**Kick-off: small steel-string guitar with a pickup**

Music schools and players in small venues ask us for a guitar that is easy to carry, can be heard across a classroom unplugged, and goes straight into an amplifier. We will build a small guitar in the classical manner, with a slotted head, but for steel strings. Plan for 2,000 a year at a factory cost of €190 or less.

**Carrying**
- It fits our padded bag, 1,040 x 370 x 130 mm inside, lying on its back.
- It weighs 2.0 kg at most, with battery.
- A strap may jerk either of its fixings with 100 N. The player's body may press on the back with 50 N.

**Strings and playing**
- It takes our ball-end set, 0.30 to 1.35 mm thick, made for scales of 625 to 650 mm. The set pulls with about 700 N, the hardest string with 130 N.
- At pitch, the strings stand no more than 2.2 mm (treble) and 3.0 mm (bass) above fret 12.
- Seasonal bowing of the neck under the strings can be corrected with the strings on, using the 150 mm long, 5 mm hexagon key that we already supply.

**Tuning**
- The tuning machines are our own design, because we will also sell them as spares.
- One turn of a button takes up no more than 1.6 mm of string and needs no more than 0.15 N m. The pitch stays when the player lets go.

**Electrics**
- It takes a 6.35 mm plug and a 9 V block battery (6LR61).
- The battery is changed without tools. The amplifier circuit can be replaced without slackening the strings.

**Environment**
- Indoor and stage use, at 40 to 60% relative humidity.

# The design

**What the bag and 700 N leave open**

The strings load three places at once: the bridge, the neck joint and the head. They run about 11 mm above the top at the saddle, or 12.4 mm above the middle of its thickness. The bridge therefore rocks with 700 x 0.0124 = 8.7 N m. At the neck joint they run about 9 mm above the top, which gives 700 x 0.009 = 6.3 N m, opening the heel.

**1. A small hollow box**

A solid body would carry the pull without braces. At 0.11 m² and 40 mm thick, in wood of 500 kg/m³, it weighs 2.2 kg before the neck goes on, and it is quiet unplugged. I choose a hollow box.

A full-size body, 400 mm wide, does not enter the bag. One 500 mm long, with a 650 mm scale and the neck joined at fret 14, comes to 1,043 mm. I take a body 446 mm long and 327 mm wide. It is 85 mm deep at the neck and 107 mm at the tail. A 120 mm box with 13 mm of bridge and pins above it would need 133 mm.

**2. Scale 630 mm, joined at fret 12**

Pull grows with the square of the scale, so 630 mm loads everything 6% less than 650. With fret 12 on the body's edge, the saddle lies about 10 mm from the widest part of the lower bout, where the top moves most freely. A joint at fret 14 would shift it 34 mm toward the soundhole.

There are twenty frets. A twenty-first would lie less than 2 mm from the soundhole's edge.

**3. A thin top with a crossed pair of braces**

The top is spruce, 2.8 mm thick. Two spruce braces, 7 x 14 mm, cross at 45 degrees to the centreline between soundhole and bridge, and carry the rocking load to the rim. They are half-lapped, and a half-depth section has only a quarter of the bending strength. A 3 mm cap therefore bridges the notch that opens downward. I estimate 5 MPa there when strung, still to be tested.

A maple plate, 2.5 mm thick, takes the ball ends so that they do not bite into the spruce. The bridge has about 4,800 mm² of glue face: 700 / 4,800 = 0.15 MPa on average.

**4. Money goes to the top, not the back**

A domed back of matched solid boards needs shaped braces and a dished mould. The cost aim rules it out. The back is flat 3 mm plywood with a mahogany face, which also moves little with humidity. Only the top edge gets a binding; the back edge is simply rounded. The top is flat too, so it has no dome to take up shrinkage.

**5. A saddle that leans into the strings**

The strings press the saddle down with an estimated 350 N and forward with 95 N. Upright, that force would pass about 2.3 mm off the middle of a foot only 1.5 mm wide each side. Leaning back 7 degrees brings it to about 1.2 mm, so the foot stays down on the pickup. The saddle's slant lengthens the bass strings: its setback grows from 2.5 mm at the treble to 4.9 mm at the bass.

**6. A neck that can be bent back**

A plain stiff neck cannot be corrected later. A steel rod lies 7 mm below the glue face, under an 8 x 3 mm bar. Tightening its M5 x 0.5 nut shortens the rod and bends the neck against the strings. Blocks 40 mm long pass the moment to the wood. The channel leaves just over 4 mm of mahogany near the nut. The key is 5.8 mm across its corners and passes through an 8 mm slot in the cross brace.

The neck is one piece of mahogany. A scarfed head and stacked heel would save wood but add two glue-ups. The price is a wasteful billet, and grain that runs out across the head, which tilts 14 degrees.

A glued dovetail, 60 mm long and 13 mm deep, holds the neck. Bolts would make it easier to remove but need hardware and access.

**7. Worm tuners on the slotted head**

The 6 mm posts cross the slots and run in wood on both sides, so the strings do not load a free end. With 16 teeth, the thickest string moves pi x 7.35 / 16 = 1.44 mm a turn. Fourteen teeth would give 1.65 mm, over the limit.

The worm's lead angle is 5.7 degrees. The mesh alone holds if its friction exceeds cos 20° x tan 5.7° = 0.094. Grease gives about 0.1, and the thrust faces and journals add to it.

The plates follow the head's hollow sides and carry three pairs of lugs standing 11 mm out. Milling them from solid would turn most of the metal into chips, so they are zinc castings.

**8. Electrics reached from outside**

Reaching the circuit through the soundhole would mean slackening the strings. The preamp is instead screwed into a window in the bass side, with a 4 mm plywood patch behind it against splitting. The battery slides into the tail in a latching drawer. The jack's nut doubles as the rear strap button.

**How each family is made**

- Top, back, bridge plate, rosette, blocks, wedge and heel cap: routed; top and back are trimmed on the closed box.
- Sides (mahogany), linings (beech), binding (maple) and purfling (rosewood): cut flat and bent hot, so the outline is built from tangent arcs. The tightest, at 54 mm, is over 20 side thicknesses.
- Braces: routed from spruce strip, grain lengthwise.
- Neck: routed in several set-ups, then jig-drilled.
- Fingerboard, head plate and bridge: routed rosewood; fret slots sawn.
- Nut and saddle: hard phenolic resin.
- Bridge pins, buttons and preamp case: moulded ABS, with draft.
- Tuner plates: die-cast, reamed, tapped and painted.
- Steel worms and brass posts, collars, strap button and truss nut: turned.
- Brass wheels: hobbed and broached.
- Truss rod, bar and blocks: S355 steel, welded.
- Side patch: plywood, glued up on a curved form.
- Preamp board: FR4, etched and drilled.

**Bought**

Strings, fret wire, pickup, potentiometers and knobs, battery and its holder, jack, screws, washers and cable clips.

**Order of assembly**

1. Glue the sides to both blocks; add wedge, linings, side patch and clips.
2. Brace the back. Inlay rosette and purfling in the top, brace it, and cap the crossing.
3. Glue on back and top, and trim. Rout the ledge for the binding, and glue it in.
4. Glue head plate and heel cap to the neck. Lay in the truss rod and glue on the fingerboard, which covers the head plate's end; press in the frets.
5. Glue in the neck, then the bridge. Varnish body and neck; oil bridge and fingerboard.
6. Fit pickup, saddle, jack, battery holder and preamp.
7. Fit nut, tuners and strap button; string up and adjust.

**Check against the brief**

- Volume, 2,000 a year: the processes above are chosen for it; capacity to be tested on a first batch.
- Cost: not costed against the €190; parts and labour must be priced before release. The flat plywood back, the single binding and the shared bending process serve it; the one-piece neck does not.
- Bag: met, at 944 x 327 x 116 mm with jack and pins, inside 1,040 x 370 x 130 mm.
- Mass: met, about 1.7 kg with battery, of 2.0 kg allowed.
- Loudness unplugged: to be tested.
- Scale: met, 630 mm, within 625 to 650. The 1.35 mm string passes its post's 1.8 mm hole.
- String pull: to be tested on a strung guitar over time.
- String height: 1.5 and 2.1 mm before stringing. I estimate up to 2.0 and 2.6 mm at pitch; to be tested against 2.2 and 3.0.
- Neck correction: the key reaches the nut with the strings on; range to be tested. The rod works one way only. One full turn past contact is the limit, at an estimated 330 MPa against a yield of 355. That is too close for an estimate: the rod needs a stronger steel.
- String per turn: met, 1.44 mm at most, against 1.6.
- Button torque: to be tested. I estimate 0.11 N m greased but 0.16 dry, which would miss the 0.15 allowed. A lasting grease must be specified, or the wheel given more teeth.
- Holding pitch: to be tested, as the margin in the mesh is thin. If it slips, the worm must be thicker.
- Plug and battery: met; the jack's bore is 6.35 mm, and the drawer has 49.1 x 27 x 17.75 mm for a block of 48.5 x 26.5 x 17.5. The drawer opens by hand.
- Circuit replaced with the strings on: access is met, as the 52 x 32 mm case leaves by a 53.5 x 33.5 mm window. The amplifier's parts and plugs are not in the model yet and must be added. The pickup itself still needs them slack.
- Strap: to be tested. 100 N at the top of the heel button's groove pulls its screw with 100 x 7 / 5 = 140 N. The jack nut at the tail needs the same test.
- Pressure on the back: to be tested. The longest brace alone would see 19 MPa.
- Humidity: to be tested; the flat solid top is the weak spot.

One more trade-off and one open point remain. The saddle stands only 2.7 mm above the bridge at the treble E, against 3.6 to 4.4 mm elsewhere; a taller one would be less than half buried. The wheel teeth are also highly loaded, at an estimated 180 to 265 MPa against a yield of 300. Fatigue and wear must be worked out before release; a larger wheel, with more teeth of the same size, would lower the load.

design.py (build123d, millimetres) builds the pieces and their assembly, and ends with product, the parts list, where each made piece names the folder of its shop programs. Its other words: bodies: what moves as one, the first standing still; joins: how the copies of a body hold; joints: a tree, each at 0 in the pose drawn; holds_by: the pair that keeps a setting, or hand, or load; stops: copies that meet at the end of a range; couples: gears, screws, belts and cables; cables: drawn only; order: each copy with the way it comes from, and how far; show: about six seconds of the product at work; comes_out: pulls right out; yearly: how many are made in a year; spec: the ratings, loads, sizes and flows of such a product. Part 1 of 2:

FILE: design.py
"""Steel-string electro-acoustic parlor guitar with a slotted head."""
from functools import cache
from math import acos, asin, atan, copysign, cos, degrees, pi, radians, sqrt, tan

from build123d import *

# The guitar's own frame: origin on the top's face under fret 12, +y toward the tail, +x the bass side.
# Body
rim_arcs = [(95, 25), (71, 66), (240, 19), (54, -65), (168, 54), (99, 54), (175, 27)]  # radius and turn, neck to tail
neck_flat, body_depth, back_slope = 35, 85, 2.8
top_t, side_t, back_t, inlay_t, glue_gap = 2.8, 2.5, 3, 0.8, 0.1
binding_h, edge_r, purfling_inset, purfling_w = 4, 2, 5.5, 1.5
soundhole_y, soundhole_d, soundhole_r = 173, 87, 1
rosette_bore, rosette_w, rosette_l, rosette_shift = 94, 109, 118, 5
lining_t, lining_h = 5, 12
neck_block_w, neck_block_t, tail_block_w, tail_block_t, block_bevel = 68, 32, 56, 15, 6
wedge_top, wedge_foot, jack_hole, jack_z = 26, 21, 12.5, -52
# Bracing: length, width, height
brace_end, brace_tongue, brace_run, notch_play = 3, 11, 45, 0.3  # the ends taper to a tongue
x_brace, x_brace_y, x_angle, x_lap, lap_w, lap_cap = (338, 7, 14), 247, 45, -33.5, 7.2, (44, 7, 3)
cross_brace, cross_brace_y, key_way = (219, 12, 18), 105, 8
tone_bar, tone_bar_at, tone_bar_angle = (200, 6, 12), [(5, 366), (-16, 387)], 10
finger_brace, finger_brace_at = (70, 6, 8), (75, 120)
soundhole_brace, soundhole_brace_r, soundhole_brace_angle = (48, 30, 2.5), 61, 29
back_brace, back_brace_y, long_back_brace, long_back_brace_y = (222, 9, 16), (97, 215), (320, 9, 16), 322
bridge_plate_y, bridge_plate_t = (-2, 44), 2.5
# Neck
scale_length, nut_w, joint_w, fret_count = 630, 43, 55, 20
nut_y = -scale_length / 2
board_t, board_end, camber = 6, 136, 350
set_back = 0.15  # the fingerboard thins toward the nut by this angle, against the lift that the strings give the neck
fret_w, fret_h, fret_inset, fret_bevel, tang_inset = 2.2, 1, 0.1, 35, 1.5
fret_slot, slot_depth = 0.58, 1.8  # sawn right across; the ends are stopped with rosewood dust and glue, which is left off
tang_w, tang_h = 0.6, 1.5  # standard fret wire; its barbs, 0.9 across, bite into the slot's walls and are left off
# Sections of the neck: width, (y, z) of the edges, (y, z) of the crest, fullness (0.9 is an ellipse)
shaft_rows = [(nut_w, (nut_y, 0), (nut_y, -15.5), 0.9), (51, (-105, 0), (-105, -17.5), 0.9)]
blend_rows = [shaft_rows[-1], (53, (-52.5, 0), (-66, -22), 0.95), (joint_w, (0, 0), (-41, -33), 1.1)]
heel_rows = [blend_rows[-1], (38, (0, -30), (-32.5, -47), 1.1), (25, (0, -52), (-30, -62), 1.4), (20, (0, -78), (-29, -78), 1.5)]
throat_rows = [shaft_rows[0], (50, (-329, 0), (-329, -17.5), 0.9), (120, (-343, 0), (-343, -37), 0.9)]
heel_cap_t, strap_y, strap_d, strap_neck, strap_foot, strap_h, strap_r = 2.5, -18, 14, 7, 10, 10, 0.9
strap_profile = [(strap_foot / 2, 0), (strap_foot / 2, 1), (strap_neck / 2, 2.5), (strap_neck / 2, 7), (strap_d / 2, 7), (strap_d / 2, strap_h)]
strap_screw = (3, 25)
dovetail_l, dovetail_depth, dovetail_r, dovetail_taper, dovetail_flare = 63, 13.5, 8, 8, 14
tenon_l, tenon_depth, top_notch_w, top_notch_l = 60, 13, 40, 24  # the tenon is pared or shimmed until it seats flush
# Truss rod
rod_d, rod_pitch, rod_thread_l, rod_from, rod_to, plug_weld = 5, 0.5, 16, -298, -7, 3
bar_w, bar_t, rod_block_l, rod_hole = 8, 3, 40, 5.3
truss_nut_d, truss_nut_l, socket_af, socket_depth, truss_washer = 8, 18, 5.1, 6, (5.3, 10, 1)
channel_y, channel_w, channel_h, pocket_y, pocket_w, pocket_h, pocket_r = -297.5, 8.4, bar_t + bar_w, rod_to - 1, 12, 13, 2.6
# Head, in its own frame: origin where its face leaves the neck's, z out of the face
head_y, head_angle, head_t, wing_t, ridge_t, ridge_r = -307, 14, 16.5, 1.7, 3.5, 1
head_waist, head_waist_y, head_side_r = 32.3, -84, 400
head_throat, shoulder_y, corner_y = (24.2, -25.5), -39, -171
plate_end = -4  # the head plate butts against a step under the fingerboard
crest = [(32, -171), (22, -174), (20.5, -179.5), (0, -184)]
crest_r = 3
ridge_edge = [(nut_w / 2, -14), (15.8, -27), (11.8, -41), (8.9, -81), (11.6, -126), (16.3, -151), crest[1]]
slot_x, slot_w, slot_angles = 17, 12.5, (-4.4, 7.1)
ramp_w, ramp_run, ramp_angle = 12, 20, 35
# Nut, bridge and strings, treble to bass
gauges = [0.3, 0.41, 0.61, 0.81, 1.07, 1.35]
winding_z, winding_angle = [-16.5, -17, -14.8, -14.8, -17.5, -16.5], 700  # where each string meets its post, and how far it wraps
nut_t, nut_h, nut_r, nut_pitch, nut_action, nut_slope, nut_bearing = 6.5, 7.2, 5, 7.1, 0.2, 10, 5.2
bridge_y, bridge_h, bridge_tip_h, bridge_wing_h, bridge_bevel = 298.5, 7, 2.5, 4, 10
bridge_edge = [(78, 0), (81, 16), (60, 22), (42, 34), (0, 40)]
bridge_block = (39, 42)  # half widths of the raised middle, front and rear
saddle_y, saddle_slant, saddle_l, saddle_h, saddle_shift = 19.1, 2.5, 68, 9, 9
saddle_t, saddle_slot, saddle_floor, saddle_lean, pickup_t, lead_d, lead_x = 2.95, 3, 1.5, 7, 1, 2.5, 32
pin_y, pin_pitch, pin_head_d, pin_head_z = 31, 10.4, 7, 2.6
pin_d, pin_l, pin_taper, pin_grip, pin_sink, ball_d, ball_w = 5.4, 22, 5, 0.09, 7.4, 4, 3
string_way, string_way_y, groove_top = 2.3, -1.8, 1.8  # the pin's groove and a notch in its hole pass a string's doubled end
# Tuners, in a plate's frame: x along the head, y toward its face, z out of its side
tuner_angle, post_depth, post_pitch, post_d, post_in, post_hole = 2, 8, 35, 6, 26, 6.3
tuner_w, tuner_t, tuner_rim, tuner_rim_h, scallop_r, scallop_depth, lobe_w = 16, 1.9, 0.9, 2.3, 11, 3, 9
mount_x, mount_screw = (-49, -17.5, 17.5, 49), (2.2, 8, 4.2, 1.8)
pip_d, pip_pitch, pip_ring, pip_count, pip_field = 0.8, 1.3, 2.9, 14, 11.6
module, teeth, tooth_shift, root_fillet, pressure_angle, backlash, worm_pitch_d = 0.6, 16, 0.3, 0.2, 20, 0.05, 6
lead_angle = asin(module / worm_pitch_d)
lead, wheel_pitch_d = pi * module / cos(lead_angle), teeth * module / cos(lead_angle)
centres, worm_z, worm_l, worm_shaft_d, worm_end, running = 8.1, 6, 9, 4, 27, 0.06
front_lug, rear_lug = (4, 3), (5.3, 4.2)  # radius, thickness
lug_gap, lug_draft = 10.6, 2
wheel_z, wheel_t, wheel_recess_d, wheel_recess, square, square_r = 3.6, 5, 6, 1, 4, 1
journal_d, seat_d, seat_z, pad_d, pad_h, string_hole, string_sink, string_hole_z = 5, 6.5, 0.4, 10.4, 2.5, 1.8, 3.2, -13
collar_d, collar_pitch, collar_thread, collar_relief, collar_neck, collar_l, collar_flats = 8, 0.5, 2.8, 0.9, 7, 9.5, 6
flange_d, flange_t, collar_seat, spot_face_d = 9.5, 1, 8.6, 11
shim, nylon_washer = (4.1, 7, 0.5), (5.3, 10, 1)  # bore, outside, thickness
button_w, button_h, button_t, button_rim, button_z, button_turn = 21, 14.5, 7.5, 3, -19, 15
ferrule_d, ferrule_h = 7, 3.5
shaft_flats, flats_taper, worm_tapped = 3.2, 0.6, 4.8
wheel_screw, button_screw = (2.5, 6, 5, 2.1), (2, 10, 4, 1.6)  # thread, length, head diameter, head height
# Electronics: the preamp is let into the bass side's upper bout, the battery's holder into the tail
case_l, case_w, case_h, case_r, case_wall, case_draft, case_z = 52, 32, 6, 4, 2, 2, -45
bezel, bezel_screws, bezel_seat, window, patch = (76, 42, 5), (67, 26), (5, -0.75), (53.5, 33.5, 4), (18.6, 54, 4)
boss_d, boss_grid, boss_h, pilot_l = 5, (39, 20), 7.5, 10
pcb_l, pcb_w, pcb_t, pcb_hole, pcb_screw = 46, 28, 1.6, 2.5, mount_screw
pot_body, pot_body_y, pot_lugs, pot_shaft, pot_flat = (9.8, 12, 6.8), -0.5, (8.8, 1.8), (6, 20), 4.5  # Alps RK09K
pot_at, knob_d, knob_h, knob_z = [(10, -2), (-10, -2)], 13, 12, 10
pads = {"pickup": (-12.5, 9.8, 2.54), "output": (-3, 10, 2), "battery": (8.5, 10, 2)}  # each connector's first pin and pitch
wire_d = 1
battery, battery_y, contact_pitch = (26.5, 17.5, 48.5), -2.25, 12.7  # IEC 6LR61
bay, bay_play, holder_wall, holder_flange, holder_window, holder_z, holder_screw_x = (30, 23, 51.5), 0.25, 1.5, (52, 33, 2), (34, 27, 3), -79, 22.5
drawer_wall, drawer_grip = 1.2, (14, 2, 3.5)
jack_d, jack_body, jack_out, jack_nut_d, jack_nut_l, plug_d = 12, (17, 26), 11.5, 17, 11, 6.35
clip, clip_at = (12, 12, 7), (0.5, 0.75)  # size, and places along the bass side
draft = 1


def rim_line(inset, start=0, end=0):
    """The bass half of the outline, inset from the edge, from x = start at the neck to x = end at the tail."""
    with BuildLine() as line:
        edge = Line((start, inset), (neck_flat, inset))
        for radius, turn in rim_arcs:
            edge = JernArc(edge @ 1, edge % 1, radius - copysign(inset, turn), turn)
        Line(edge @ 1, (end, (edge @ 1).Y))
    return line.wire()


def neck_width(y):
    return joint_w + (nut_w - joint_w) * y / nut_y


def fret_y(number):
    return nut_y + scale_length * (1 - 2 ** (-number / 12))


def sag(x, radius=camber):
    return radius - sqrt(radius ** 2 - x ** 2)


def pin_diameter(depth):
    return pin_d - 2 * depth * tan(radians(pin_taper / 2))


def pin_hole(depth):
    return round(pin_diameter(depth) + 0.3, 1)


def across_flats(z):
    """The worm's flats taper like the button's moulded socket, so that they bear over their whole length."""
    return shaft_flats - running + 2 * (worm_end + z) * tan(radians(flats_taper))


def pilot(screw):
    return round(0.7 * screw[0], 1)


def point(frame, x=0, y=0, z=0):
    return (frame * Pos(x, y, z)).position


def way(frame, x=0, y=0, z=0):
    return (point(frame, x, y, z) - frame.position).normalized()


def stations(hand):
    """The three parallel posts on a tuner plate, from the nut outward; hand is 1 for bass, -1 for treble."""
    lift = sag(post_pitch + centres / 2, head_side_r)
    return [Pos(hand * (centres / 2 - k * post_pitch), 0, abs(k) * lift) for k in (-1, 0, 1)]


def worm_axes(hand):
    return [station * Pos(-hand * centres, 0, worm_z) * Rot(-90, 0, 0) for station in stations(hand)]


def on_head_arc(hand, angle, x):
    """A place on the arc, concentric with the head's side, that passes the waist at x."""
    centre = head_waist + head_side_r
    return Pos(hand * centre, head_waist_y) * Rot(0, 0, hand * angle) * Pos(hand * (x - centre), 0)


body_l = (rim_line(0) @ 1).Y
heel_z, throat_y = heel_rows[-1][1][1], throat_rows[-1][1][0]
bar_l, rod_z = rod_to - rod_from, -bar_t - bar_w / 2
rod_l = bar_l + truss_nut_l / 2 - plug_weld
worm_front = lug_gap / 2 - shim[2] - running / 2
worm_rear, flats_z = worm_front - worm_l, button_z + ferrule_h + 0.3
post_top, post_shoulder = wheel_z + wheel_t - wheel_recess - 0.3, seat_z - 0.2
flange_z = collar_thread + collar_relief
hands = (-1, 1)
pin_at = [((k - 2.5) * pin_pitch, pin_y) for k in range(6)]
way_at = [(x, y + string_way_y) for x, y in pin_at]
boss_at, bezel_at = [[(h * x / 2, v * y / 2) for h in hands for v in hands] for x, y in (boss_grid, bezel_screws)]
side_r, upper_bout, wedge_z = rim_arcs[2][0], rim_line(0).edges()[3], holder_z + holder_window[1] / 2
nut_x = [(k - 2.5) * nut_pitch for k in range(6)]
BACK = Pos(0, 0, back_t - body_depth) * Rot(-back_slope, 0, 0)
UNDERSIDE = Pos(0, 0, -top_t)
X_ARM = {h: UNDERSIDE * Pos(0, x_brace_y) * Rot(0, 0, 90 - h * x_angle) for h in hands}
TOP_NOTCHES = [(UNDERSIDE * Pos(0, cross_brace_y), cross_brace[1]), *[(X_ARM[h], x_brace[1]) for h in hands]]
BACK_NOTCHES = [(BACK * Pos(0, y), back_brace[1]) for y in (*back_brace_y, long_back_brace_y)]
HEAD = Pos(0, head_y) * Rot(head_angle, 0, 0)
SOUNDHOLE, BRIDGE, TAIL = Pos(0, soundhole_y), Pos(0, bridge_y), Pos(0, body_l)
FACE = Pos(0, 0, board_t) * Rot(set_back, 0, 0)
SLOT = Pos(0, saddle_y, saddle_floor) * Rot(0, 0, saddle_slant) * Rot(-saddle_lean, 0, 0)
SADDLE, lead_at = BRIDGE * SLOT * Pos(0, 0, pickup_t), tuple(point(SLOT, lead_x))[:2]
TUNER = {h: HEAD * on_head_arc(h, tuner_angle, head_waist) * Plane((0, 0, -post_depth), (0, h, 0), (h, 0, 0)).location for h in hands}
MOUNTS = [Pos(x, 0, sag(x, head_side_r)) * Rot(0, -degrees(asin(x / head_side_r)), 0) for x in mount_x]
STRING_HOLE = [Pos(0, h * post_d / 2, string_hole_z) * Rot(-90 * h, 0, 0) for h in hands]
JACK_HOLE = Pos(0, 0, jack_z) * Rot(-90, 0, 0)
JACK = TAIL * JACK_HOLE
HOLDER = Pos(0, 0, holder_z) * Rot(-90, 0, 0)
PANEL = Plane(upper_bout @ 0.5 + (0, 0, case_z), upper_bout % 0.5, (upper_bout % 0.5).cross(Vector(0, 0, 1))).location
STRAP = Pos(0, strap_y, heel_z - heel_cap_t) * Rot(180, 0, 0)


def outline(inset):
    with BuildSketch() as sketch:
        with BuildLine():
            add(rim_line(inset))
            mirror(about=Plane.YZ)
        make_face()
    return sketch.sketch


def band(inset, thickness, start=0, end=0):
    outer, inner = rim_line(inset, start, end), rim_line(inset + thickness, start, end)
    with BuildSketch() as sketch:
        with BuildLine():
            add([outer, inner])
            Line(outer @ 0, inner @ 0)
            Line(outer @ 1, inner @ 1)
        make_face()
    return sketch.sketch


def make_top():
    # Routed from a panel of two matched boards; glued on oversize and trimmed on the closed box; flat instead of slightly domed
    with BuildPart() as top:
        with BuildSketch():
            add(outline(side_t))
            RectangleRounded(top_notch_w, 2 * top_notch_l, 3.5, mode=Mode.SUBTRACT)
        extrude(amount=-top_t)
        add([SOUNDHOLE * make_rosette(0), make_purfling(top_notch_w / 4, 0)], mode=Mode.SUBTRACT)
        with Locations(SOUNDHOLE):
            Hole(soundhole_d / 2)
        fillet(top.edges(Select.LAST).sort_by(Axis.Z)[-1], soundhole_r)
        for places, d in ((pin_at, pin_hole(bridge_h)), (way_at, string_way), ([lead_at], lead_d)):
            with Locations(BRIDGE), Locations(*places):
                Hole(d / 2)
    return top.part


def make_rosette(gap=glue_gap):
    with BuildPart() as rosette:
        with BuildSketch():
            with Locations((0, rosette_shift)):
                Ellipse(rosette_w / 2 - gap, rosette_l / 2 - gap)
            Circle(rosette_bore / 2 + gap, mode=Mode.SUBTRACT)
        extrude(amount=-inlay_t)
    return rosette.part


def make_purfling(start=top_notch_w / 2, gap=glue_gap):
    with BuildPart() as purfling:
        with BuildSketch():
            add(band(purfling_inset + gap / 2, purfling_w - gap, start))
            mirror(about=Plane.YZ)
        extrude(amount=-inlay_t)
    return purfling.part


def make_binding():
    with BuildPart() as binding:
        with BuildSketch():
            add(outline(0))
        extrude(amount=-binding_h)
        fillet(binding.edges().group_by(Axis.Z)[-1], edge_r)
        with BuildSketch():
            add(outline(side_t))
            Rectangle(top_notch_w, top_notch_l)
        extrude(amount=-binding_h, mode=Mode.SUBTRACT)
    return binding.part


def make_back():
    # Mahogany-faced laminate, glued on oversize and trimmed flush with the sides; flat instead of domed
    with BuildPart() as back:
        with BuildSketch(BACK.inverse()):
            add(outline(0))
        extrude(amount=-2 * body_depth)
        split(bisect_by=Plane.XY, keep=Keep.BOTTOM)
        split(bisect_by=Plane.XY.offset(-back_t))
        fillet(back.edges().group_by(Axis.Z)[0], edge_r)
    return back.part


def make_end_wedge():
    with BuildPart() as wedge:
        with BuildSketch(Plane.XZ):
            Polygon((0, -binding_h), (0, wedge_z), (wedge_foot / 2, wedge_z), (wedge_top / 2, -binding_h), align=None)
            mirror(about=Plane.YZ)
        extrude(amount=side_t)
        with Locations(JACK_HOLE):
            Hole(jack_hole / 2)
    return wedge.part


def opening(size, screws):
    """A window for an electric unit, and the pilot holes for its screws."""
    with BuildPart() as cut:
        with BuildSketch():
            RectangleRounded(*size)
        extrude(amount=-side_t - tail_block_t)
        with BuildSketch(), Locations(*screws):
            Circle(pilot(mount_screw) / 2)
        extrude(amount=-pilot_l)
    return cut.part


def holder_opening():
    return HOLDER * opening(holder_window, [(h * holder_screw_x, 0) for h in hands])


def side_notch():
    """Corners (x, z) of the cut in a side's end that lets the dovetail through."""
    foot = dovetail_r - (dovetail_depth - side_t) * tan(radians(dovetail_flare)) + 0.3
    return [(0, -dovetail_l), (foot, -dovetail_l), (foot + (dovetail_l - binding_h) * tan(radians(dovetail_taper)), -binding_h)]


def bent_side():
    with BuildPart() as side:
        with BuildSketch(Plane.XY.offset(-binding_h)):
            add(band(0, side_t))
        extrude(amount=-2 * body_depth)
        split(bisect_by=Plane(BACK))
        with BuildSketch(Plane.XZ):
            Polygon(*side_notch(), (0, -binding_h), align=None)
        extrude(amount=-side_t, mode=Mode.SUBTRACT)
        with Locations(JACK):
            Hole(jack_hole / 2, side_t)
        add(TAIL * make_end_wedge(), mode=Mode.SUBTRACT)
        add(TAIL * holder_opening(), mode=Mode.SUBTRACT)
    return side.part


def make_bass_side():
    with BuildPart() as side:
        add(bent_side())
        add(PANEL * opening(window, bezel_at), mode=Mode.SUBTRACT)
    return side.part


def make_treble_side():
    return bent_side().mirror(Plane.YZ)


def make_side_patch():
    """Keeps the side from splitting round the preamp's window, and takes its screws."""
    turn, height, thickness = patch
    with BuildPart() as doubler:
        with BuildSketch(Pos(0, 0, -side_r) * Rot(0, -turn / 2, 0) * Pos(0, 0, side_r - side_t) * Plane.YZ.location):
            Rectangle(height, thickness, align=(Align.CENTER, Align.MAX))
        revolve(axis=Axis((0, 0, -side_r), (0, 1, 0)), revolution_arc=turn)
        add(opening(window, bezel_at), mode=Mode.SUBTRACT)
    return doubler.part


def lining(face, notches):
    # Notched for the tongues of the braces; bent solid instead of kerfed
    with BuildPart() as strip:
        with BuildSketch():
            add(band(side_t, lining_t, neck_block_w / 2, tail_block_w / 2))
        extrude(amount=-2 * body_depth)
        split(bisect_by=Plane(face))
        split(bisect_by=Plane(face).offset(lining_h), keep=Keep.BOTTOM)
        for place, width in notches:
            with Locations(place):
                Box(body_l, width + notch_play, 2 * brace_end, mode=Mode.SUBTRACT)
    return strip.part


def make_bass_top_lining():
    return lining(UNDERSIDE * Rot(180, 0, 0), TOP_NOTCHES)


def make_treble_top_lining():
    return make_bass_top_lining().mirror(Plane.YZ)


def make_bass_back_lining():
    return lining(BACK, BACK_NOTCHES)


def make_treble_back_lining():
    return make_bass_back_lining().mirror(Plane.YZ)


def dovetail():
    with BuildPart() as socket:
        with BuildSketch(Plane.XZ.offset(-dovetail_depth)):
            spread = dovetail_l * tan(radians(dovetail_taper))
            Polygon((0, -dovetail_l), (spread, 0), (-spread, 0), align=None)
            offset(amount=dovetail_r)
        extrude(amount=dovetail_depth, taper=dovetail_flare)
    return socket.part


def end_block(width, y, thickness, back):
    with BuildPart() as block:
        with BuildSketch(Pos(0, y + thickness / 2, -top_t)) as plan:
            Rectangle(width, abs(thickness))
            chamfer(plan.vertices().group_by(Axis.Y)[-1 if thickness > 0 else 0], block_bevel)
        extrude(amount=-2 * body_depth)
        split(bisect_by=Plane(back))
    return block.part


def make_neck_block():
    with BuildPart() as block:
        add(end_block(neck_block_w, side_t, neck_block_t, BACK))
        add(dovetail(), mode=Mode.SUBTRACT)
        with BuildSketch(Plane.XZ):
            SlotCenterToCenter(-2 * rod_z, pocket_w, rotation=90)
        extrude(amount=-side_t - neck_block_t, mode=Mode.SUBTRACT)
    return block.part


def make_tail_block():
    with BuildPart() as block:
        add(end_block(tail_block_w, -side_t, -tail_block_t, TAIL.inverse() * BACK))
        with Locations(JACK_HOLE):
            Hole(jack_hole / 2)
        add(holder_opening(), mode=Mode.SUBTRACT)
    return block.part


def brace(length, width, height):
    # A bar hanging from its glue face, tapered at both ends; its edges are left square
    half, run = length / 2, min(brace_run, length / 3)
    with BuildPart() as bar:
        with BuildSketch(Plane.XZ):
            with BuildLine():
                end = Polyline((0, 0), (half, 0), (half, -brace_end), (half - brace_tongue * run / brace_run, -brace_end))
                taper = TangentArc(end @ 1, (half - run, -height), tangent=(-1, 0))
                Line(taper @ 1, (0, -height))
                mirror(about=Plane.YZ)
            make_face()
        extrude(amount=width / 2, both=True)
    return bar.part


def lapped_brace(lap_z):
    _, width, height = x_brace
    with BuildPart() as bar:
        add(brace(*x_brace))
        with Locations((x_lap, 0, lap_z)):
            Box(lap_w, width, height, mode=Mode.SUBTRACT)
    return bar.part


def make_first_x_brace():
    return lapped_brace(-x_brace[2])


def make_second_x_brace():
    return lapped_brace(0)


def make_lap_cap():
    """Bridges the open notch of the first X brace."""
    length, width, height = lap_cap
    with BuildPart() as cap:
        with BuildSketch(Plane.XZ):
            Trapezoid(length, height, 45, rotation=180, align=(Align.CENTER, Align.MIN))
        extrude(amount=width / 2, both=True)
    return cap.part


def make_cross_brace():
    with BuildPart() as bar:
        add(brace(*cross_brace))
        with BuildSketch(Plane.XZ):
            SlotCenterToCenter(-2 * (rod_z + top_t), key_way, rotation=90)
        extrude(amount=cross_brace[1], both=True, mode=Mode.SUBTRACT)
    return bar.part

def make_tone_bar():
    return brace(*tone_bar)


def make_finger_brace():
    return brace(*finger_brace)


def make_back_brace():
    return brace(*back_brace)


def make_long_back_brace():
    return brace(*long_back_brace)


def make_soundhole_brace():
    with BuildPart() as strip:
        Box(*soundhole_brace, align=(Align.CENTER, Align.CENTER, Align.MAX))
    return strip.part


def make_bridge_plate():
    corners = [((bridge_y + y - x_brace_y) * tan(radians(x_angle)) - (x_brace[1] / 2 + 0.2) / cos(radians(x_angle)), y) for y in bridge_plate_y]
    with BuildPart() as plate:
        with BuildSketch():
            Polygon(*corners, *[(-x, y) for x, y in corners[::-1]], align=None)
        extrude(amount=-bridge_plate_t)
        for places, d in ((pin_at, pin_hole(bridge_h + top_t)), (way_at, string_way)):
            with Locations(*places):
                Hole(d / 2)
        with Locations(*[(h * lead_at[0], lead_at[1]) for h in hands]):
            Hole(lead_d / 2)  # one each side, so that the plate fits either way up
    return plate.part


def neck_section(width, edge, crest, fullness):
    edge, crest = Vector(0, *edge), Vector(0, *crest)
    half, depth = width / 2, (crest - edge).length
    with BuildSketch(Plane(edge, (1, 0, 0), Vector(1, 0, 0).cross(crest - edge))) as section:
        with BuildLine():
            arch = Bezier((half, 0), (half, fullness * depth), (0, (8 - 4 * fullness) / 3 * depth), (-half, fullness * depth), (-half, 0))
            Line(arch @ 1, arch @ 0)
        make_face()
    return section.sketch.face()


def neck_loft(rows):
    with BuildPart() as carved:
        loft([neck_section(*row) for row in rows])
    return carved.part


def head_outline():
    shoulder, corner = [(head_waist + sag(y - head_waist_y, head_side_r), y) for y in (shoulder_y, corner_y)]
    with BuildSketch() as sketch:
        with BuildLine():
            Polyline((0, plate_end), (nut_w / 2, plate_end), ridge_edge[0])
            ThreePointArc(ridge_edge[0], head_throat, shoulder)
            ThreePointArc(shoulder, (head_waist, head_waist_y), corner)
            ThreePointArc(corner, crest[0], crest[1])
            Line(crest[1], crest[2])
            TangentArc(crest[3], crest[2], tangent=(1, 0))
            mirror(about=Plane.YZ)
        make_face()
        fillet(sketch.vertices().filter_by_position(Axis.Y, crest[2][1] - 1, crest[1][1] + 1), crest_r)
    return sketch.sketch


def ramp(hand):
    """Where a string ramp starts on the head plate; z runs down the ramp."""
    return on_head_arc(hand, slot_angles[0], slot_x) * Pos(0, ramp_run, wing_t) * Rot(90 + ramp_angle, 0, 0)


def head_slots():
    with BuildPart() as slots:
        with BuildSketch():
            with BuildLine(mode=Mode.PRIVATE):
                middle = ThreePointArc(*[point(on_head_arc(1, a, slot_x)) for a in (slot_angles[0], 0, slot_angles[1])])
            SlotArc(middle, slot_w)
        extrude(amount=2 * head_t, both=True)
        with BuildSketch(ramp(1)):
            SlotOverall(3 * ramp_w, ramp_w, rotation=90, align=(Align.MIN, Align.CENTER))
        extrude(amount=ramp_run)
        mirror(about=Plane.YZ)
    return slots.part


@cache
def make_neck():
    with BuildPart() as waste:
        with Locations((0, throat_y)):
            Box(200, 100, 100, align=(Align.CENTER, Align.MIN, Align.CENTER))
        add(neck_loft(throat_rows), mode=Mode.SUBTRACT)
    with BuildPart() as tenon:
        add(dovetail())
        Box(joint_w, tenon_depth, tenon_l, align=(Align.CENTER, Align.MIN, Align.MAX), mode=Mode.INTERSECT)
    with BuildPart() as neck:
        with BuildSketch(HEAD):
            add(head_outline())
        extrude(amount=-head_t)
        add(waste, mode=Mode.SUBTRACT)
        for rows in (shaft_rows, blend_rows, heel_rows):
            add(neck_loft(rows))
        add(tenon)
        with Locations(HEAD * Pos(0, plate_end)):
            Box(2 * nut_w, nut_w, head_t, align=(Align.CENTER, Align.MAX, Align.MIN), mode=Mode.SUBTRACT)
        add(HEAD * head_slots(), mode=Mode.SUBTRACT)
        with BuildSketch():
            SlotCenterPoint((0, tenon_depth), (0, channel_y), channel_w)
        extrude(amount=-channel_h, mode=Mode.SUBTRACT)
        with BuildSketch(Pos(0, tenon_depth)):
            RectangleRounded(pocket_w, 2 * (tenon_depth - pocket_y), pocket_r)
        extrude(amount=-pocket_h, mode=Mode.SUBTRACT)
        with Locations(*[TUNER[h] * station for h in hands for station in stations(h)]):
            Hole(post_hole / 2, post_in + 1)
        with Locations(*[TUNER[h] * mount for h in hands for mount in MOUNTS]):
            Hole(pilot(mount_screw) / 2, mount_screw[1] - 1)
        with Locations(STRAP):
            Hole(pilot(strap_screw) / 2, strap_screw[1] - strap_h + 2)
    return neck.part


def head_slab(thickness):
    with BuildPart() as slab:
        with BuildSketch():
            add(head_outline())
        extrude(amount=thickness)
        fillet(slab.edges().group_by(Axis.Z)[-1].filter_by_position(Axis.Y, crest[3][1], ridge_edge[0][1]), ridge_r)
    return slab.part


def ridge_strip():
    with BuildPart() as ridge:
        with BuildSketch():
            with BuildLine():
                flank = Spline(*ridge_edge)
                Polyline((0, 10), (nut_w, 10), flank @ 0)
                Polyline(flank @ 1, (crest[1][0], crest[3][1] - 5), (0, crest[3][1] - 5))
                mirror(about=Plane.YZ)
            make_face()
        extrude(amount=ridge_t)
        fillet(ridge.edges().group_by(Axis.Z)[-1], ridge_r)
    return ridge.part


def make_head_plate():
    with BuildPart() as plate:
        add(ridge_strip())
        add(head_slab(ridge_t), mode=Mode.INTERSECT)
        add(head_slab(wing_t))
        add(head_slots(), mode=Mode.SUBTRACT)
        split(bisect_by=Plane(HEAD.inverse()), keep=Keep.BOTTOM)  # bevelled to lie flush with the neck under nut and fingerboard
    return plate.part


def make_heel_cap():
    with BuildPart() as cap:
        extrude(Pos(0, 0, -heel_z) * neck_section(*heel_rows[-1]), heel_cap_t, dir=(0, 0, -1))
        with Locations((0, strap_y)):
            Hole(strap_screw[0] / 2 + 0.1)
    return cap.part


def make_fingerboard():
    with BuildPart() as board:
        with BuildSketch():
            Polygon(*[(h * neck_width(y) / 2, y) for h, y in ((-1, nut_y), (1, nut_y), (1, board_end), (-1, board_end))], align=None)
        extrude(amount=2 * board_t)
        with Locations(FACE * Pos(0, 0, -camber)):
            Cylinder(camber, 2 * scale_length, rotation=(90, 0, 0), mode=Mode.INTERSECT)
        with BuildSketch(*[FACE * Pos(0, fret_y(n), -camber) * Rot(90, 0, 0) for n in range(1, fret_count + 1)]):
            Circle(camber + fret_h)
            Circle(camber - slot_depth, mode=Mode.SUBTRACT)
        extrude(amount=fret_slot / 2, both=True, mode=Mode.SUBTRACT)
    return board.part


def make_fret(number):
    # Bought as cambered wire; drawn as it is once nipped to length and its ends filed to a bevel
    end = neck_width(fret_y(number)) / 2 - fret_inset
    half = degrees(asin(end / camber))
    with BuildPart() as tang:
        with BuildSketch():
            Rectangle(neck_width(fret_y(number)) - 2 * tang_inset, tang_w)
        extrude(amount=board_t, both=True)
        with BuildSketch(Plane.XZ.shift_origin((0, 0, -camber))):
            Circle(camber + fret_h / 2)
            Circle(camber - tang_h, mode=Mode.SUBTRACT)
        extrude(amount=fret_w, both=True, mode=Mode.INTERSECT)
    with BuildPart() as fret:
        with BuildSketch(Pos(0, 0, -camber) * Rot(0, -half, 0) * Pos(0, 0, camber) * Plane.YZ.location):
            with BuildLine():
                crown = ThreePointArc((fret_w / 2, 0), (0, fret_h), (-fret_w / 2, 0))
                Line(crown @ 1, crown @ 0)
            make_face()
        revolve(axis=Axis((0, 0, -camber), (0, 1, 0)), revolution_arc=2 * half)
        for hand in hands:
            split(bisect_by=Plane(Pos(hand * end, 0, 0.1 - sag(end)) * Rot(0, hand * (90 - fret_bevel), 0)), keep=Keep.BOTTOM)
        add(tang)
    return fret.part


def nut_floor(x):
    return point(FACE, 0, nut_y, fret_h + nut_action).Z - sag(x)


def make_nut():
    # Moulded to size; at set-up its slots are filed and the saddle is lapped to give the action
    lean = nut_h * tan(radians(draft))
    with BuildPart() as nut:
        with BuildSketch(Pos(0, 0, -camber) * Rot(0, -5, 0) * Pos(0, 0, camber) * Plane.YZ.location) as section:
            Polygon((lean, -nut_h), (-lean, nut_h), (lean - nut_t, nut_h), (-lean - nut_t, -nut_h), align=None)
            fillet(section.vertices().group_by(Axis.Y)[-1].sort_by(Axis.X)[0], nut_r)
        revolve(axis=Axis((0, 0, -camber), (0, 1, 0)), revolution_arc=10)
        with BuildSketch(Plane.XZ) as ends:
            Trapezoid(nut_w, nut_h + 0.2, 90 - draft, align=(Align.CENTER, Align.MIN))
            fillet(ends.vertices().group_by(Axis.Y)[-1], 2.5)
        extrude(amount=2 * nut_t, both=True, mode=Mode.INTERSECT)
        for x, gauge in zip(nut_x, gauges):
            with BuildSketch(Pos(x, 0, nut_floor(x)) * Rot(90 + nut_slope, 0, 0)):
                SlotOverall(nut_h, gauge + 0.15, rotation=90, align=(Align.MIN, Align.CENTER))
            extrude(amount=nut_t, both=True, mode=Mode.SUBTRACT)
    return nut.part


def wing(hand):
    """The foot of the step between the bridge's raised middle and a wing; z is square to the wing's face."""
    skew = degrees(atan((bridge_block[1] - bridge_block[0]) / bridge_edge[3][1]))
    fall = degrees(atan((bridge_wing_h - bridge_tip_h) / (bridge_edge[0][0] - bridge_block[0])))
    return Pos(hand * bridge_block[0], 0, bridge_wing_h) * Rot(0, 0, -hand * skew) * Rot(0, hand * fall, 0)


def make_bridge():
    with BuildPart() as bridge:
        with BuildSketch():
            with BuildLine():
                Polyline((0, 0), *bridge_edge[:2])
                ThreePointArc(*bridge_edge[1:4])
                TangentArc(bridge_edge[4], bridge_edge[3], tangent=(1, 0))
                mirror(about=Plane.YZ)
            make_face()
        extrude(amount=bridge_h)
        for hand, align in zip(hands, (Align.MAX, Align.MIN)):
            with Locations(wing(hand)):
                Box(100, 100, bridge_h, align=(align, Align.CENTER, Align.MIN), mode=Mode.SUBTRACT)
        split(bisect_by=Plane((0, 0, bridge_wing_h), z_dir=(0, bridge_h - bridge_wing_h, -bridge_bevel)))
        with BuildSketch(SLOT):
            SlotCenterToCenter(saddle_l, saddle_slot)
        extrude(amount=bridge_h, mode=Mode.SUBTRACT)
        for places, d in (([lead_at], lead_d), (way_at, string_way)):
            with Locations(*places):
                Hole(d / 2)
        with Locations(*[(x, y, bridge_h) for x, y in pin_at]):
            Cone(pin_diameter(bridge_h) / 2, pin_d / 2, bridge_h, align=(Align.CENTER, Align.CENTER, Align.MAX), mode=Mode.SUBTRACT)
            CounterSinkHole(1, pin_sink / 2, counter_sink_angle=90)  # a thin pin sinks until its taper grips
    return bridge.part


def make_saddle():
    """A sliding fit, half buried, and leaning back into the strings' thrust, so that it stands flat on the pickup. Its crown is highest toward the bass side."""
    axis = Axis((saddle_shift, 0, saddle_h - camber), (0, 1, 0))
    with BuildPart() as saddle:
        with BuildSketch(Pos(axis.position) * Rot(0, -10, 0) * Pos(0, 0, camber) * Plane.YZ.location):
            SlotOverall(2 * saddle_h, saddle_t, rotation=90, align=(Align.MAX, Align.CENTER))
        revolve(axis=axis, revolution_arc=20)
        with BuildSketch():
            Rectangle(saddle_l, 2 * saddle_t)
        extrude(amount=2 * saddle_h, mode=Mode.INTERSECT)
    return saddle.part


def make_bridge_pin():
    with BuildPart() as pin:
        with Locations((0, 0, 1)):
            Cone((pin_diameter(pin_l) + pin_grip) / 2, (pin_diameter(-1) + pin_grip) / 2, pin_l + 1, align=(Align.CENTER, Align.CENTER, Align.MAX))
        fillet(pin.edges().sort_by(Axis.Z)[0], 1)
        with Locations((0, 0, pin_head_z)):
            Sphere(pin_head_d / 2)
        with BuildSketch(Pos(0, string_way_y - pin_d / 2, groove_top)):
            SlotCenterToCenter(pin_d, string_way, rotation=90)
        extrude(amount=-2 * pin_l, mode=Mode.SUBTRACT)
    return pin.part


def make_strap_button():
    with BuildPart() as button:
        with BuildSketch(Plane.XZ) as section:
            Polygon((0, 0), *strap_profile, (0, strap_h), align=None)
            fillet(section.vertices().group_by(Axis.X)[-1].sort_by(Axis.Y)[-1], edge_r)
            fillet(section.vertices().group_by(Axis.X)[-1].sort_by(Axis.Y)[0], strap_r)
        revolve()
        with Locations((0, 0, strap_h)):
            CounterSinkHole(strap_screw[0] / 2 + 0.2, strap_screw[0] + 0.2, counter_sink_angle=90)
    return button.part


def make_truss_rod():
    """Fast in the head-end block, loose in the other: the nut shortens it, which arches the bar against the strings' pull."""
    with BuildPart() as rod:
        with BuildSketch():
            Circle(rod_d / 2)
        extrude(amount=rod_l)
        chamfer(rod.edges().filter_by(GeomType.CIRCLE), 0.5)
    return rod.part


def make_truss_bar():
    with BuildPart() as bar:
        with BuildSketch():
            Rectangle(bar_w, bar_t)
        extrude(amount=bar_l)
    return bar.part


def make_truss_block():
    """Long, and seated between channel floor and fingerboard, so that it hands the rod's moment to the neck and cannot tip."""
    with BuildPart() as block:
        with BuildSketch():
            Rectangle(bar_w, bar_w)
        extrude(amount=rod_block_l)
        Hole(rod_hole / 2)
    return block.part


def make_truss_nut():
    """M5 x 0.5; its socket takes a long 5 mm hexagon key, passed through the soundhole."""
    with BuildPart() as nut:
        add(ring(rod_d, truss_nut_d, truss_nut_l))
        with BuildSketch(Plane.XY.offset(truss_nut_l)):
            RegularPolygon(socket_af / 2, 6, major_radius=False)
        extrude(amount=-socket_depth, mode=Mode.SUBTRACT)
    return nut.part


def tuner_outline():
    with BuildSketch() as sketch:
        Rectangle(2 * mount_x[-1], tuner_w)
        with Locations(*[(x, h * (tuner_w / 2 + scallop_r - scallop_depth)) for x in mount_x[1:3] for h in hands]):
            Circle(scallop_r, mode=Mode.SUBTRACT)
        with Locations(*[(x, h * tuner_w / 2) for x in (mount_x[0], mount_x[-1]) for h in hands]):
            Circle((tuner_w - lobe_w) / 2, mode=Mode.SUBTRACT)
        SlotCenterToCenter(2 * mount_x[-1], lobe_w)
    return sketch.sketch


def beyond_head_side(gap):
    """All that lies further than gap from the head's hollow side."""
    with BuildPart() as room:
        with Locations((0, 0, head_side_r)):
            Cylinder(head_side_r - gap, 10 * tuner_w, rotation=(90, 0, 0))
    return room.part


def lug(radius, thickness, side):
    """A worm bearing with draft all round, in the worm's frame."""
    with BuildPart() as bearing:
        with BuildSketch():
            with BuildLine():
                nose = CenterArc((0, 0), radius, 180 + lug_draft, 180 - 2 * lug_draft)
                Polyline(nose @ 1, nose @ 1 + (nose % 1) * 2 * worm_z, nose @ 0 - (nose % 0) * 2 * worm_z, nose @ 0)
            make_face()
        extrude(amount=side * tuner_w)
        with BuildSketch(Plane((0, worm_z + 2, side * (lug_gap + thickness - 0.8) / 2), (0, 0, 1), (1, 0, 0))):
            Trapezoid(thickness, 3 * worm_z, 90 - lug_draft, align=(Align.CENTER, Align.MIN))
        extrude(amount=tuner_w, both=True, mode=Mode.INTERSECT)
    return bearing.part


@cache
def tuner_casting():
    """The bass plate as it leaves the die: scalloped, with a raised rim, a pebbled ground, three pads and three pairs of lugs."""
    with BuildPart() as recess:
        with BuildSketch():
            add(tuner_outline())
            offset(amount=-tuner_rim)
        extrude(amount=tuner_w)
        add(beyond_head_side(tuner_t), mode=Mode.INTERSECT)
    with BuildPart() as casting:
        extrude(tuner_outline(), tuner_w)
        add([beyond_head_side(tuner_rim_h), recess.part], mode=Mode.SUBTRACT)
        pip, ground = Cone(0.7 * pip_d, 0.3 * pip_d, 0.7 * pip_d, mode=Mode.PRIVATE), [mount * Pos(0, 0, tuner_t) for mount in MOUNTS]
        with Locations(*ground), PolarLocations(pip_ring, pip_count):
            add(pip)
        with Locations(*ground[1:3]), GridLocations(pip_field, 0, 2, 1), GridLocations(pip_pitch, pip_pitch, 3, 6):
            add(pip)
        with BuildSketch(*stations(1)):
            Circle(pad_d / 2)
        extrude(amount=pad_h)
        with Locations(*worm_axes(1)):
            add([lug(*front_lug, 1), lug(*rear_lug, -1)])
        add(beyond_head_side(0), mode=Mode.INTERSECT)
        with Locations(*[station * Pos(0, 0, seat_z - 1) for station in stations(1)]):
            Cylinder(seat_d / 2, 2, mode=Mode.SUBTRACT)
    return casting.part


def make_bass_tuner_plate():
    with BuildPart() as plate:
        add(tuner_casting())
        with Locations(*stations(1)):
            Hole(journal_d / 2)
        with Locations(*MOUNTS):
            Hole(mount_screw[0] / 2 + 0.1)
        with Locations(*worm_axes(1)):
            Hole(worm_shaft_d / 2)
            Cylinder((collar_d - collar_pitch) / 2, lug_gap, mode=Mode.SUBTRACT)  # spot face for the worm's thrust
        with Locations(*[axis * Pos(0, 0, -tuner_w) * Rot(180, 0, 0) for axis in worm_axes(1)]):
            CounterBoreHole(collar_d / 2, spot_face_d / 2, tuner_w - collar_seat, tuner_w)
    return plate.part


def make_treble_tuner_plate():
    return make_bass_tuner_plate().mirror(Plane.YZ)


def make_worm():
    outer, root = worm_pitch_d / 2 + module, worm_pitch_d / 2 - 1.25 * module
    flank = [(r, lead / 4 + (r - worm_pitch_d / 2) * tan(radians(pressure_angle))) for r in (root, outer + 0.1)]
    with BuildPart() as groove:
        with BuildLine():
            Helix(lead, lead, outer)
        with BuildSketch(Plane.XZ):
            Polygon(*[(r, -z) for r, z in flank], *flank[::-1], align=None)
        sweep(is_frenet=True)
    with BuildPart() as worm:
        with BuildSketch(Plane.XY.offset(worm_rear).rotated((0, 0, 90))):
            Circle(outer)
        extrude(amount=worm_l)
        for turn in range(-4, 4):
            add(Pos(0, 0, (turn + button_turn / 360) * lead) * groove.part, mode=Mode.SUBTRACT)
        for z, end in ((worm_front, tuner_w / 2), (worm_rear, -worm_end)):
            with BuildSketch(Plane.XY.offset(z)):
                Circle((worm_shaft_d - running) / 2)
            extrude(amount=end - z)
        with BuildSketch(Plane.XY.offset(flats_z)):
            with GridLocations(0, across_flats(flats_z) + 2, 1, 2):
                Rectangle(2 * worm_shaft_d, 2)
        extrude(amount=-worm_end, taper=-flats_taper, mode=Mode.SUBTRACT)
        with Locations((0, 0, -worm_end)):
            Hole(button_screw[0] / 2, worm_tapped)
    return worm.part


def make_wheel():
    """Runs greased on its worm."""
    pitch_r = wheel_pitch_d / 2
    base_r, tip_r, root_r = pitch_r * cos(radians(pressure_angle)), pitch_r + (1 + tooth_shift) * module, pitch_r - (1.25 - tooth_shift) * module
    thickness = lead / 2 + 2 * tooth_shift * module * tan(radians(pressure_angle)) - backlash

    def flank(r, side):
        roll = [tan(a) - a for a in (acos(base_r / pitch_r), acos(min(base_r / r, 1)))]
        return Vector(r, 0).rotate(Axis.Z, side * degrees(thickness / wheel_pitch_d + roll[0] - roll[1]))

    with BuildSketch() as tooth:
        with BuildLine():
            for side in hands:
                ThreePointArc(*[flank(r, side) for r in (base_r, pitch_r, tip_r)])
            Line(flank(tip_r, -1), flank(tip_r, 1))
            Polyline(flank(base_r, -1), (0, 0), flank(base_r, 1))
        make_face()
    twist = degrees(wheel_t * tan(lead_angle) / pitch_r)
    with BuildPart() as wheel:
        with BuildSketch(mode=Mode.PRIVATE) as section:
            Circle(root_r)
            with PolarLocations(0, teeth, -twist / 2):
                add(tooth)
            fillet(section.vertices().filter_by(lambda corner: Vector(corner).length < root_r + 0.01), root_fillet)
        add(Solid.extrude_linear_with_rotation(section.face(), (0, 0, 0), (0, 0, wheel_t), twist))
        with BuildSketch():
            RectangleRounded(square, square, square_r)
        extrude(amount=wheel_t, mode=Mode.SUBTRACT)
        with Locations((0, 0, wheel_t)):
            Hole(wheel_recess_d / 2, wheel_recess)
    return wheel.part


def make_post():
    with BuildPart() as post:
        with BuildSketch(Plane.XY.offset(-post_in)):
            Circle(post_d / 2)
        extrude(amount=post_in + post_shoulder)
        chamfer(post.edges().sort_by(Axis.Z)[0], 0.5)
        with BuildSketch():
            Circle((journal_d - running) / 2)
        extrude(amount=wheel_z)
        with BuildSketch():
            RectangleRounded(square - running, square - running, square_r)
        extrude(amount=post_top)
        with Locations((0, 0, post_top)):
            Hole(wheel_screw[0] / 2, wheel_screw[1] + 0.5)
        with Locations(*STRING_HOLE):
            CounterSinkHole(string_hole / 2, string_sink / 2, counter_sink_angle=90)
    return post.part

def make_collar():
    """Screws into the rear lug (M8 x 0.5) until its flange seats, which leaves the worm 0.2 of end play; its flats take a 6 mm spanner."""
    with BuildPart() as collar:
        add(ring(worm_shaft_d, collar_neck, collar_l))
        add(ring(worm_shaft_d, collar_d, collar_thread))
        with Locations((0, 0, flange_z)):
            add(ring(worm_shaft_d, flange_d, flange_t))
        with BuildSketch(Plane.XY.offset(flange_z + flange_t)):
            with GridLocations(0, collar_flats + 2, 1, 2):
                Rectangle(flange_d, 2)
        extrude(amount=collar_l, mode=Mode.SUBTRACT)
    return collar.part


def make_button():
    with BuildPart() as button:
        with BuildSketch():
            with BuildLine():
                cheeks = [ThreePointArc((h * (button_w / 2 + 0.5), h * button_rim / 2), (0, h * button_t / 2), (-h * (button_w / 2 + 0.5), h * button_rim / 2)) for h in hands]
                Line(cheeks[0] @ 1, cheeks[1] @ 0)
                Line(cheeks[1] @ 1, cheeks[0] @ 0)
            make_face()
        extrude(amount=-button_h, taper=2 * draft)
        with BuildSketch(Plane.XZ) as face:
            Trapezoid(button_w, button_h, 90 - 3 * draft, rotation=180, align=(Align.CENTER, Align.MIN))
            fillet(face.vertices().group_by(Axis.Y)[0], button_h / 2)
        extrude(amount=button_t, both=True, mode=Mode.INTERSECT)
        with BuildSketch(Plane.XZ):
            with BuildLine():
                core = Polyline((ferrule_d / 2, 0), (0, 0), (0, ferrule_h), (ferrule_d / 2 - 0.5, ferrule_h))
                SagittaArc(core @ 1, core @ 0, 0.1)
            make_face()
        revolve()
        with BuildSketch(Plane.XY.offset(-worm_end - button_z)):
            Circle(worm_shaft_d / 2)
            Rectangle(button_w, shaft_flats, mode=Mode.INTERSECT)
        extrude(amount=button_h, taper=-flats_taper, mode=Mode.SUBTRACT)
        with BuildSketch(Plane.XY.offset(-worm_end - button_z)):
            Circle(button_screw[0] / 2 + 0.1)
        extrude(amount=-button_h, taper=-draft, mode=Mode.SUBTRACT)
    return button.part


def within_side(depth):
    """All that lies further in than depth from the upper bout's face."""
    with BuildPart() as room:
        with Locations((0, 0, -side_r)):
            Cylinder(side_r - depth, 4 * case_l, rotation=(90, 0, 0))
    return room.part


def case_body(inset=0):
    with BuildPart() as body:
        with BuildSketch(Plane.XY.offset(inset - case_h)):
            RectangleRounded(case_l - 2 * inset, case_w - 2 * inset, case_r - inset)
        extrude(amount=2 * case_h, taper=-case_draft)
        fillet(body.edges().group_by(Axis.Z)[0], case_wall + 1 - inset)
    return body.part


def make_preamp_case():
    """A bezel curved to the side, with a well for the knobs; the board is screwed on behind, and comes out with it."""
    with BuildPart() as case:
        with BuildSketch():
            RectangleRounded(*bezel)
        extrude(amount=case_h, both=True)
        add(within_side(0), mode=Mode.SUBTRACT)
        add(case_body())
        add(within_side(-case_wall), mode=Mode.INTERSECT)
        add(case_body(case_wall), mode=Mode.SUBTRACT)
        fillet(case.faces().filter_by(GeomType.CYLINDER).sort_by(Axis.Z)[-1].edges(), case_wall / 2)
        fillet(case.faces().filter_by(GeomType.CYLINDER).sort_by(SortBy.AREA)[-1].inner_wires()[0].edges(), case_wall / 4)
        with Locations(*[(x, y, case_wall) for x, y in bezel_at]):
            CounterBoreHole(mount_screw[0] / 2 + 0.2, bezel_seat[0] / 2, case_wall - bezel_seat[1])
        with Locations(*pot_at):
            Hole(pot_shaft[0] / 2 + 0.5)
        with BuildSketch(Plane.XY.offset(-case_h)):
            with Locations(*boss_at):
                Circle(boss_d / 2)
        extrude(amount=-boss_h, taper=draft)
        fillet(case.edges(Select.LAST).filter_by(GeomType.CIRCLE).group_by(Axis.Z)[-1], case_wall / 5)
        with BuildSketch(Plane.XY.offset(-case_h - boss_h)):
            with Locations(*boss_at):
                Circle(0.4 * pcb_screw[0])
        extrude(amount=boss_h, taper=draft / 2, mode=Mode.SUBTRACT)
    return case.part


def make_preamp_board():
    with BuildPart() as board:
        with BuildSketch():
            RectangleRounded(pcb_l, pcb_w, 1.5)
        extrude(amount=pcb_t)
        with Locations(*boss_at):
            Hole(pcb_hole / 2)
        with Locations(*[(x, y + pot_body_y) for x, y in pot_at]), GridLocations(pot_lugs[0], 0, 2, 1):
            Hole(pot_lugs[1] / 2)
    return board.part


# Bought parts
def ring(bore, outside, thickness):
    with BuildPart() as washer:
        with BuildSketch():
            Circle(outside / 2)
            Circle(bore / 2, mode=Mode.SUBTRACT)
        extrude(amount=thickness)
    return washer.part


def cross_recess(d):
    with BuildPart() as recess:
        for turn in (0, 90):
            Box(d, d / 4, 0.8 * d, rotation=(0, 0, turn))
    return recess.part


def make_pan_screw(d, length, head_d, head_h, pointed=False):
    tip = [(0.2, -length), (d / 2, 0.8 * d - length)] if pointed else [(0.38 * d, -length), (d / 2, 0.12 * d - length)]
    with BuildPart() as screw:
        with BuildSketch(Plane.XZ) as section:
            Polygon((0, -length), *tip, (d / 2, 0), (head_d / 2, 0), (head_d / 2, head_h), (0, head_h), align=None)
            fillet(section.vertices().group_by(Axis.Y)[-1].sort_by(Axis.X)[-1], head_h / 2)
        revolve()
        add(Pos(0, 0, head_h) * cross_recess(d), mode=Mode.SUBTRACT)
    return screw.part


def make_wood_screw(d, length):
    with BuildPart() as screw:
        with BuildSketch(Plane.XZ):
            Polygon((0, -length), (0.1, -length), (d / 2, 1.2 * d - length), (d / 2, -d / 2), (d, 0), (0, 0), align=None)
        revolve()
        add(cross_recess(d), mode=Mode.SUBTRACT)
    return screw.part


def make_ball_end():
    with BuildPart() as ball:
        add(ring(ball_d / 2, ball_d, ball_w))
        chamfer(ball.edges().filter_by(GeomType.CIRCLE).group_by(SortBy.RADIUS)[-1], 0.4)
    return ball.part


def make_pickup():
    with BuildPart() as pickup:
        with BuildSketch():
            SlotCenterToCenter(saddle_l, saddle_t)
        extrude(amount=pickup_t)
    return pickup.part


def make_potentiometer():
    # Its three pins and two mounting lugs are left off
    with BuildPart() as pot:
        with Locations((0, pot_body_y)):
            Box(*pot_body, align=(Align.CENTER, Align.CENTER, Align.MIN))
        with Locations((0, 0, pot_body[2])):
            Hole(pot_shaft[0] / 2 + running / 2, pot_body[2] - 1)
    return pot.part


def make_pot_shaft():
    d, length = pot_shaft
    with BuildPart() as shaft:
        with BuildSketch(Plane.XY.offset(1)):
            Circle(d / 2)
        extrude(amount=length - 1)
        with Locations((0, d / 2 - pot_flat, knob_z - 1)):
            Box(d, d, length, align=(Align.CENTER, Align.MAX, Align.MIN), mode=Mode.SUBTRACT)
    return shaft.part


def make_knob():
    with BuildPart() as knob:
        with Locations((0, 0, knob_z)):
            Cylinder(knob_d / 2, knob_h, align=(Align.CENTER, Align.CENTER, Align.MIN))
        fillet(knob.edges().sort_by(Axis.Z)[-1], 1)
        with PolarLocations(knob_d / 2, 18):
            Hole(0.4)
        with Locations((0, 0, knob_z + knob_h)):
            Box(0.8, knob_d, 0.8, align=(Align.CENTER, Align.MIN, Align.CENTER), mode=Mode.SUBTRACT)  # pointer
        add(make_pot_shaft(), mode=Mode.SUBTRACT)
    return knob.part


def make_battery():
    with BuildPart() as cell:
        Box(*battery, align=(Align.CENTER, Align.CENTER, Align.MAX))
        fillet(cell.edges().filter_by(Axis.Z), 2)
    return cell.part


def make_battery_holder():
    width, height, depth = bay
    with BuildPart() as holder:
        with BuildSketch():
            RectangleRounded(*holder_flange[:2], 3)
        extrude(amount=-holder_flange[2])
        with BuildSketch():
            RectangleRounded(width + 2 * holder_wall, height + 2 * holder_wall, 2.5)
        extrude(amount=-depth - holder_wall)
        Box(*bay, align=(Align.CENTER, Align.CENTER, Align.MAX), mode=Mode.SUBTRACT)
        with BuildSketch(Pos(0, battery_y, -depth)):
            with GridLocations(contact_pitch, 0, 2, 1):
                Circle(2.5)
        extrude(amount=depth - battery[2] - drawer_wall)
        with GridLocations(2 * holder_screw_x, 0, 2, 1):
            Hole(mount_screw[0] / 2 + 0.2)
    return holder.part


def make_battery_drawer():
    # It clicks shut, and is freed by pinching its two tabs; the latch inside is left off
    width, height, depth = bay
    with BuildPart() as drawer:
        Box(width - 2 * bay_play, height - 2 * bay_play, depth, align=(Align.CENTER, Align.CENTER, Align.MAX))
        with GridLocations(0, height - 3 * drawer_grip[1], 1, 2):
            Box(*drawer_grip, align=(Align.CENTER, Align.CENTER, Align.MIN))
        with Locations((0, battery_y + battery[1] / 2, -drawer_wall)):
            Box(battery[0] + 2 * bay_play, height, depth - 2 * drawer_wall, align=(Align.CENTER, Align.MAX, Align.MAX), mode=Mode.SUBTRACT)
            Box(contact_pitch + 9, height, depth, align=(Align.CENTER, Align.MAX, Align.MAX), mode=Mode.SUBTRACT)  # for the contacts
    return drawer.part


def make_jack():
    """Stereo end-pin socket for a 6.35 mm plug; the plug's sleeve switches the battery on."""
    with BuildPart() as jack:
        with Locations((0, 0, -side_t - tail_block_t)):
            add(ring(plug_d, jack_d, side_t + tail_block_t + jack_out))
            Cylinder(jack_body[0] / 2, jack_body[1], align=(Align.CENTER, Align.CENTER, Align.MAX))
            Hole(plug_d / 2, jack_body[1] / 2)
    return jack.part


def make_jack_nut():
    """Doubles as the tail's strap button."""
    with BuildPart() as nut:
        add(ring(jack_d, jack_nut_d, jack_nut_l))
        with Locations((0, 0, jack_nut_l / 2)):
            Torus(jack_nut_d / 2 + 2, 3.5, mode=Mode.SUBTRACT)
    return nut.part


def make_wire_clip():
    length, width, height = clip
    with BuildPart() as holder:
        Box(length, width, 1, align=(Align.CENTER, Align.CENTER, Align.MIN))
        with Locations(Pos(-length / 4, 0, height / 2 + 0.3) * Rot(0, 90, 0)):
            add(ring(height - 2, height, length / 2))
        with Locations((0, 0, height)):
            Box(length, wire_d, height / 2, mode=Mode.SUBTRACT)
    return holder.part


foot, tail = point(STRAP, 0, strap_d / 2 - edge_r, strap_h), point(BACK, 0, body_l - edge_r, -back_t)
LEAN = Rot(degrees(atan((foot.Z - tail.Z) / (tail.Y - foot.Y))), 0, 0)
POSE = Pos(0, 0, -point(LEAN, *foot).Z) * LEAN
UNDER = POSE * UNDERSIDE
BESIDE_HOLE = {h: UNDER * SOUNDHOLE * Rot(0, 0, -h * (90 + soundhole_brace_angle)) * Pos(0, soundhole_brace_r) for h in hands}
CASE, BAY = POSE * PANEL, POSE * TAIL * HOLDER * Pos(0, 0, holder_flange[2])
PCB = CASE * Pos(0, 0, -case_h - boss_h) * Rot(0, 180, 0)
POTS = [PCB * Pos(x, y) * Rot(0, 180, 0) for x, y in pot_at]
ROD = POSE * Pos(0, rod_from, rod_z) * Rot(-90, 0, 0)
FRET = {n: POSE * FACE * Pos(0, fret_y(n)) for n in range(1, fret_count + 1)}
POSTS = [POSE * TUNER[h] * station for h in hands for station in stations(h)[::-h]]
WORMS = [POSE * TUNER[h] * axis * Rot(0, 0, 90 - 90 * h + button_turn) for h in hands for axis in worm_axes(h)[::-h]]
BALLS = [UNDER * BRIDGE * Pos(x, y - ball_d, -bridge_plate_t - ball_d / 2) for x, y in pin_at]
inner_rim = rim_line(side_t + 0.2)
CLIPS = [POSE * Plane(inner_rim @ t + (0, 0, jack_z), inner_rim % t, Vector(0, 0, 1).cross(inner_rim % t)).location for t in clip_at]

if __name__ == "__main__":
    finger, tone, strip, rib = make_finger_brace(), make_tone_bar(), make_soundhole_brace(), make_back_brace()
    worm, wheel, post, collar, button, pin = make_worm(), make_wheel(), make_post(), make_collar(), make_button(), make_bridge_pin()
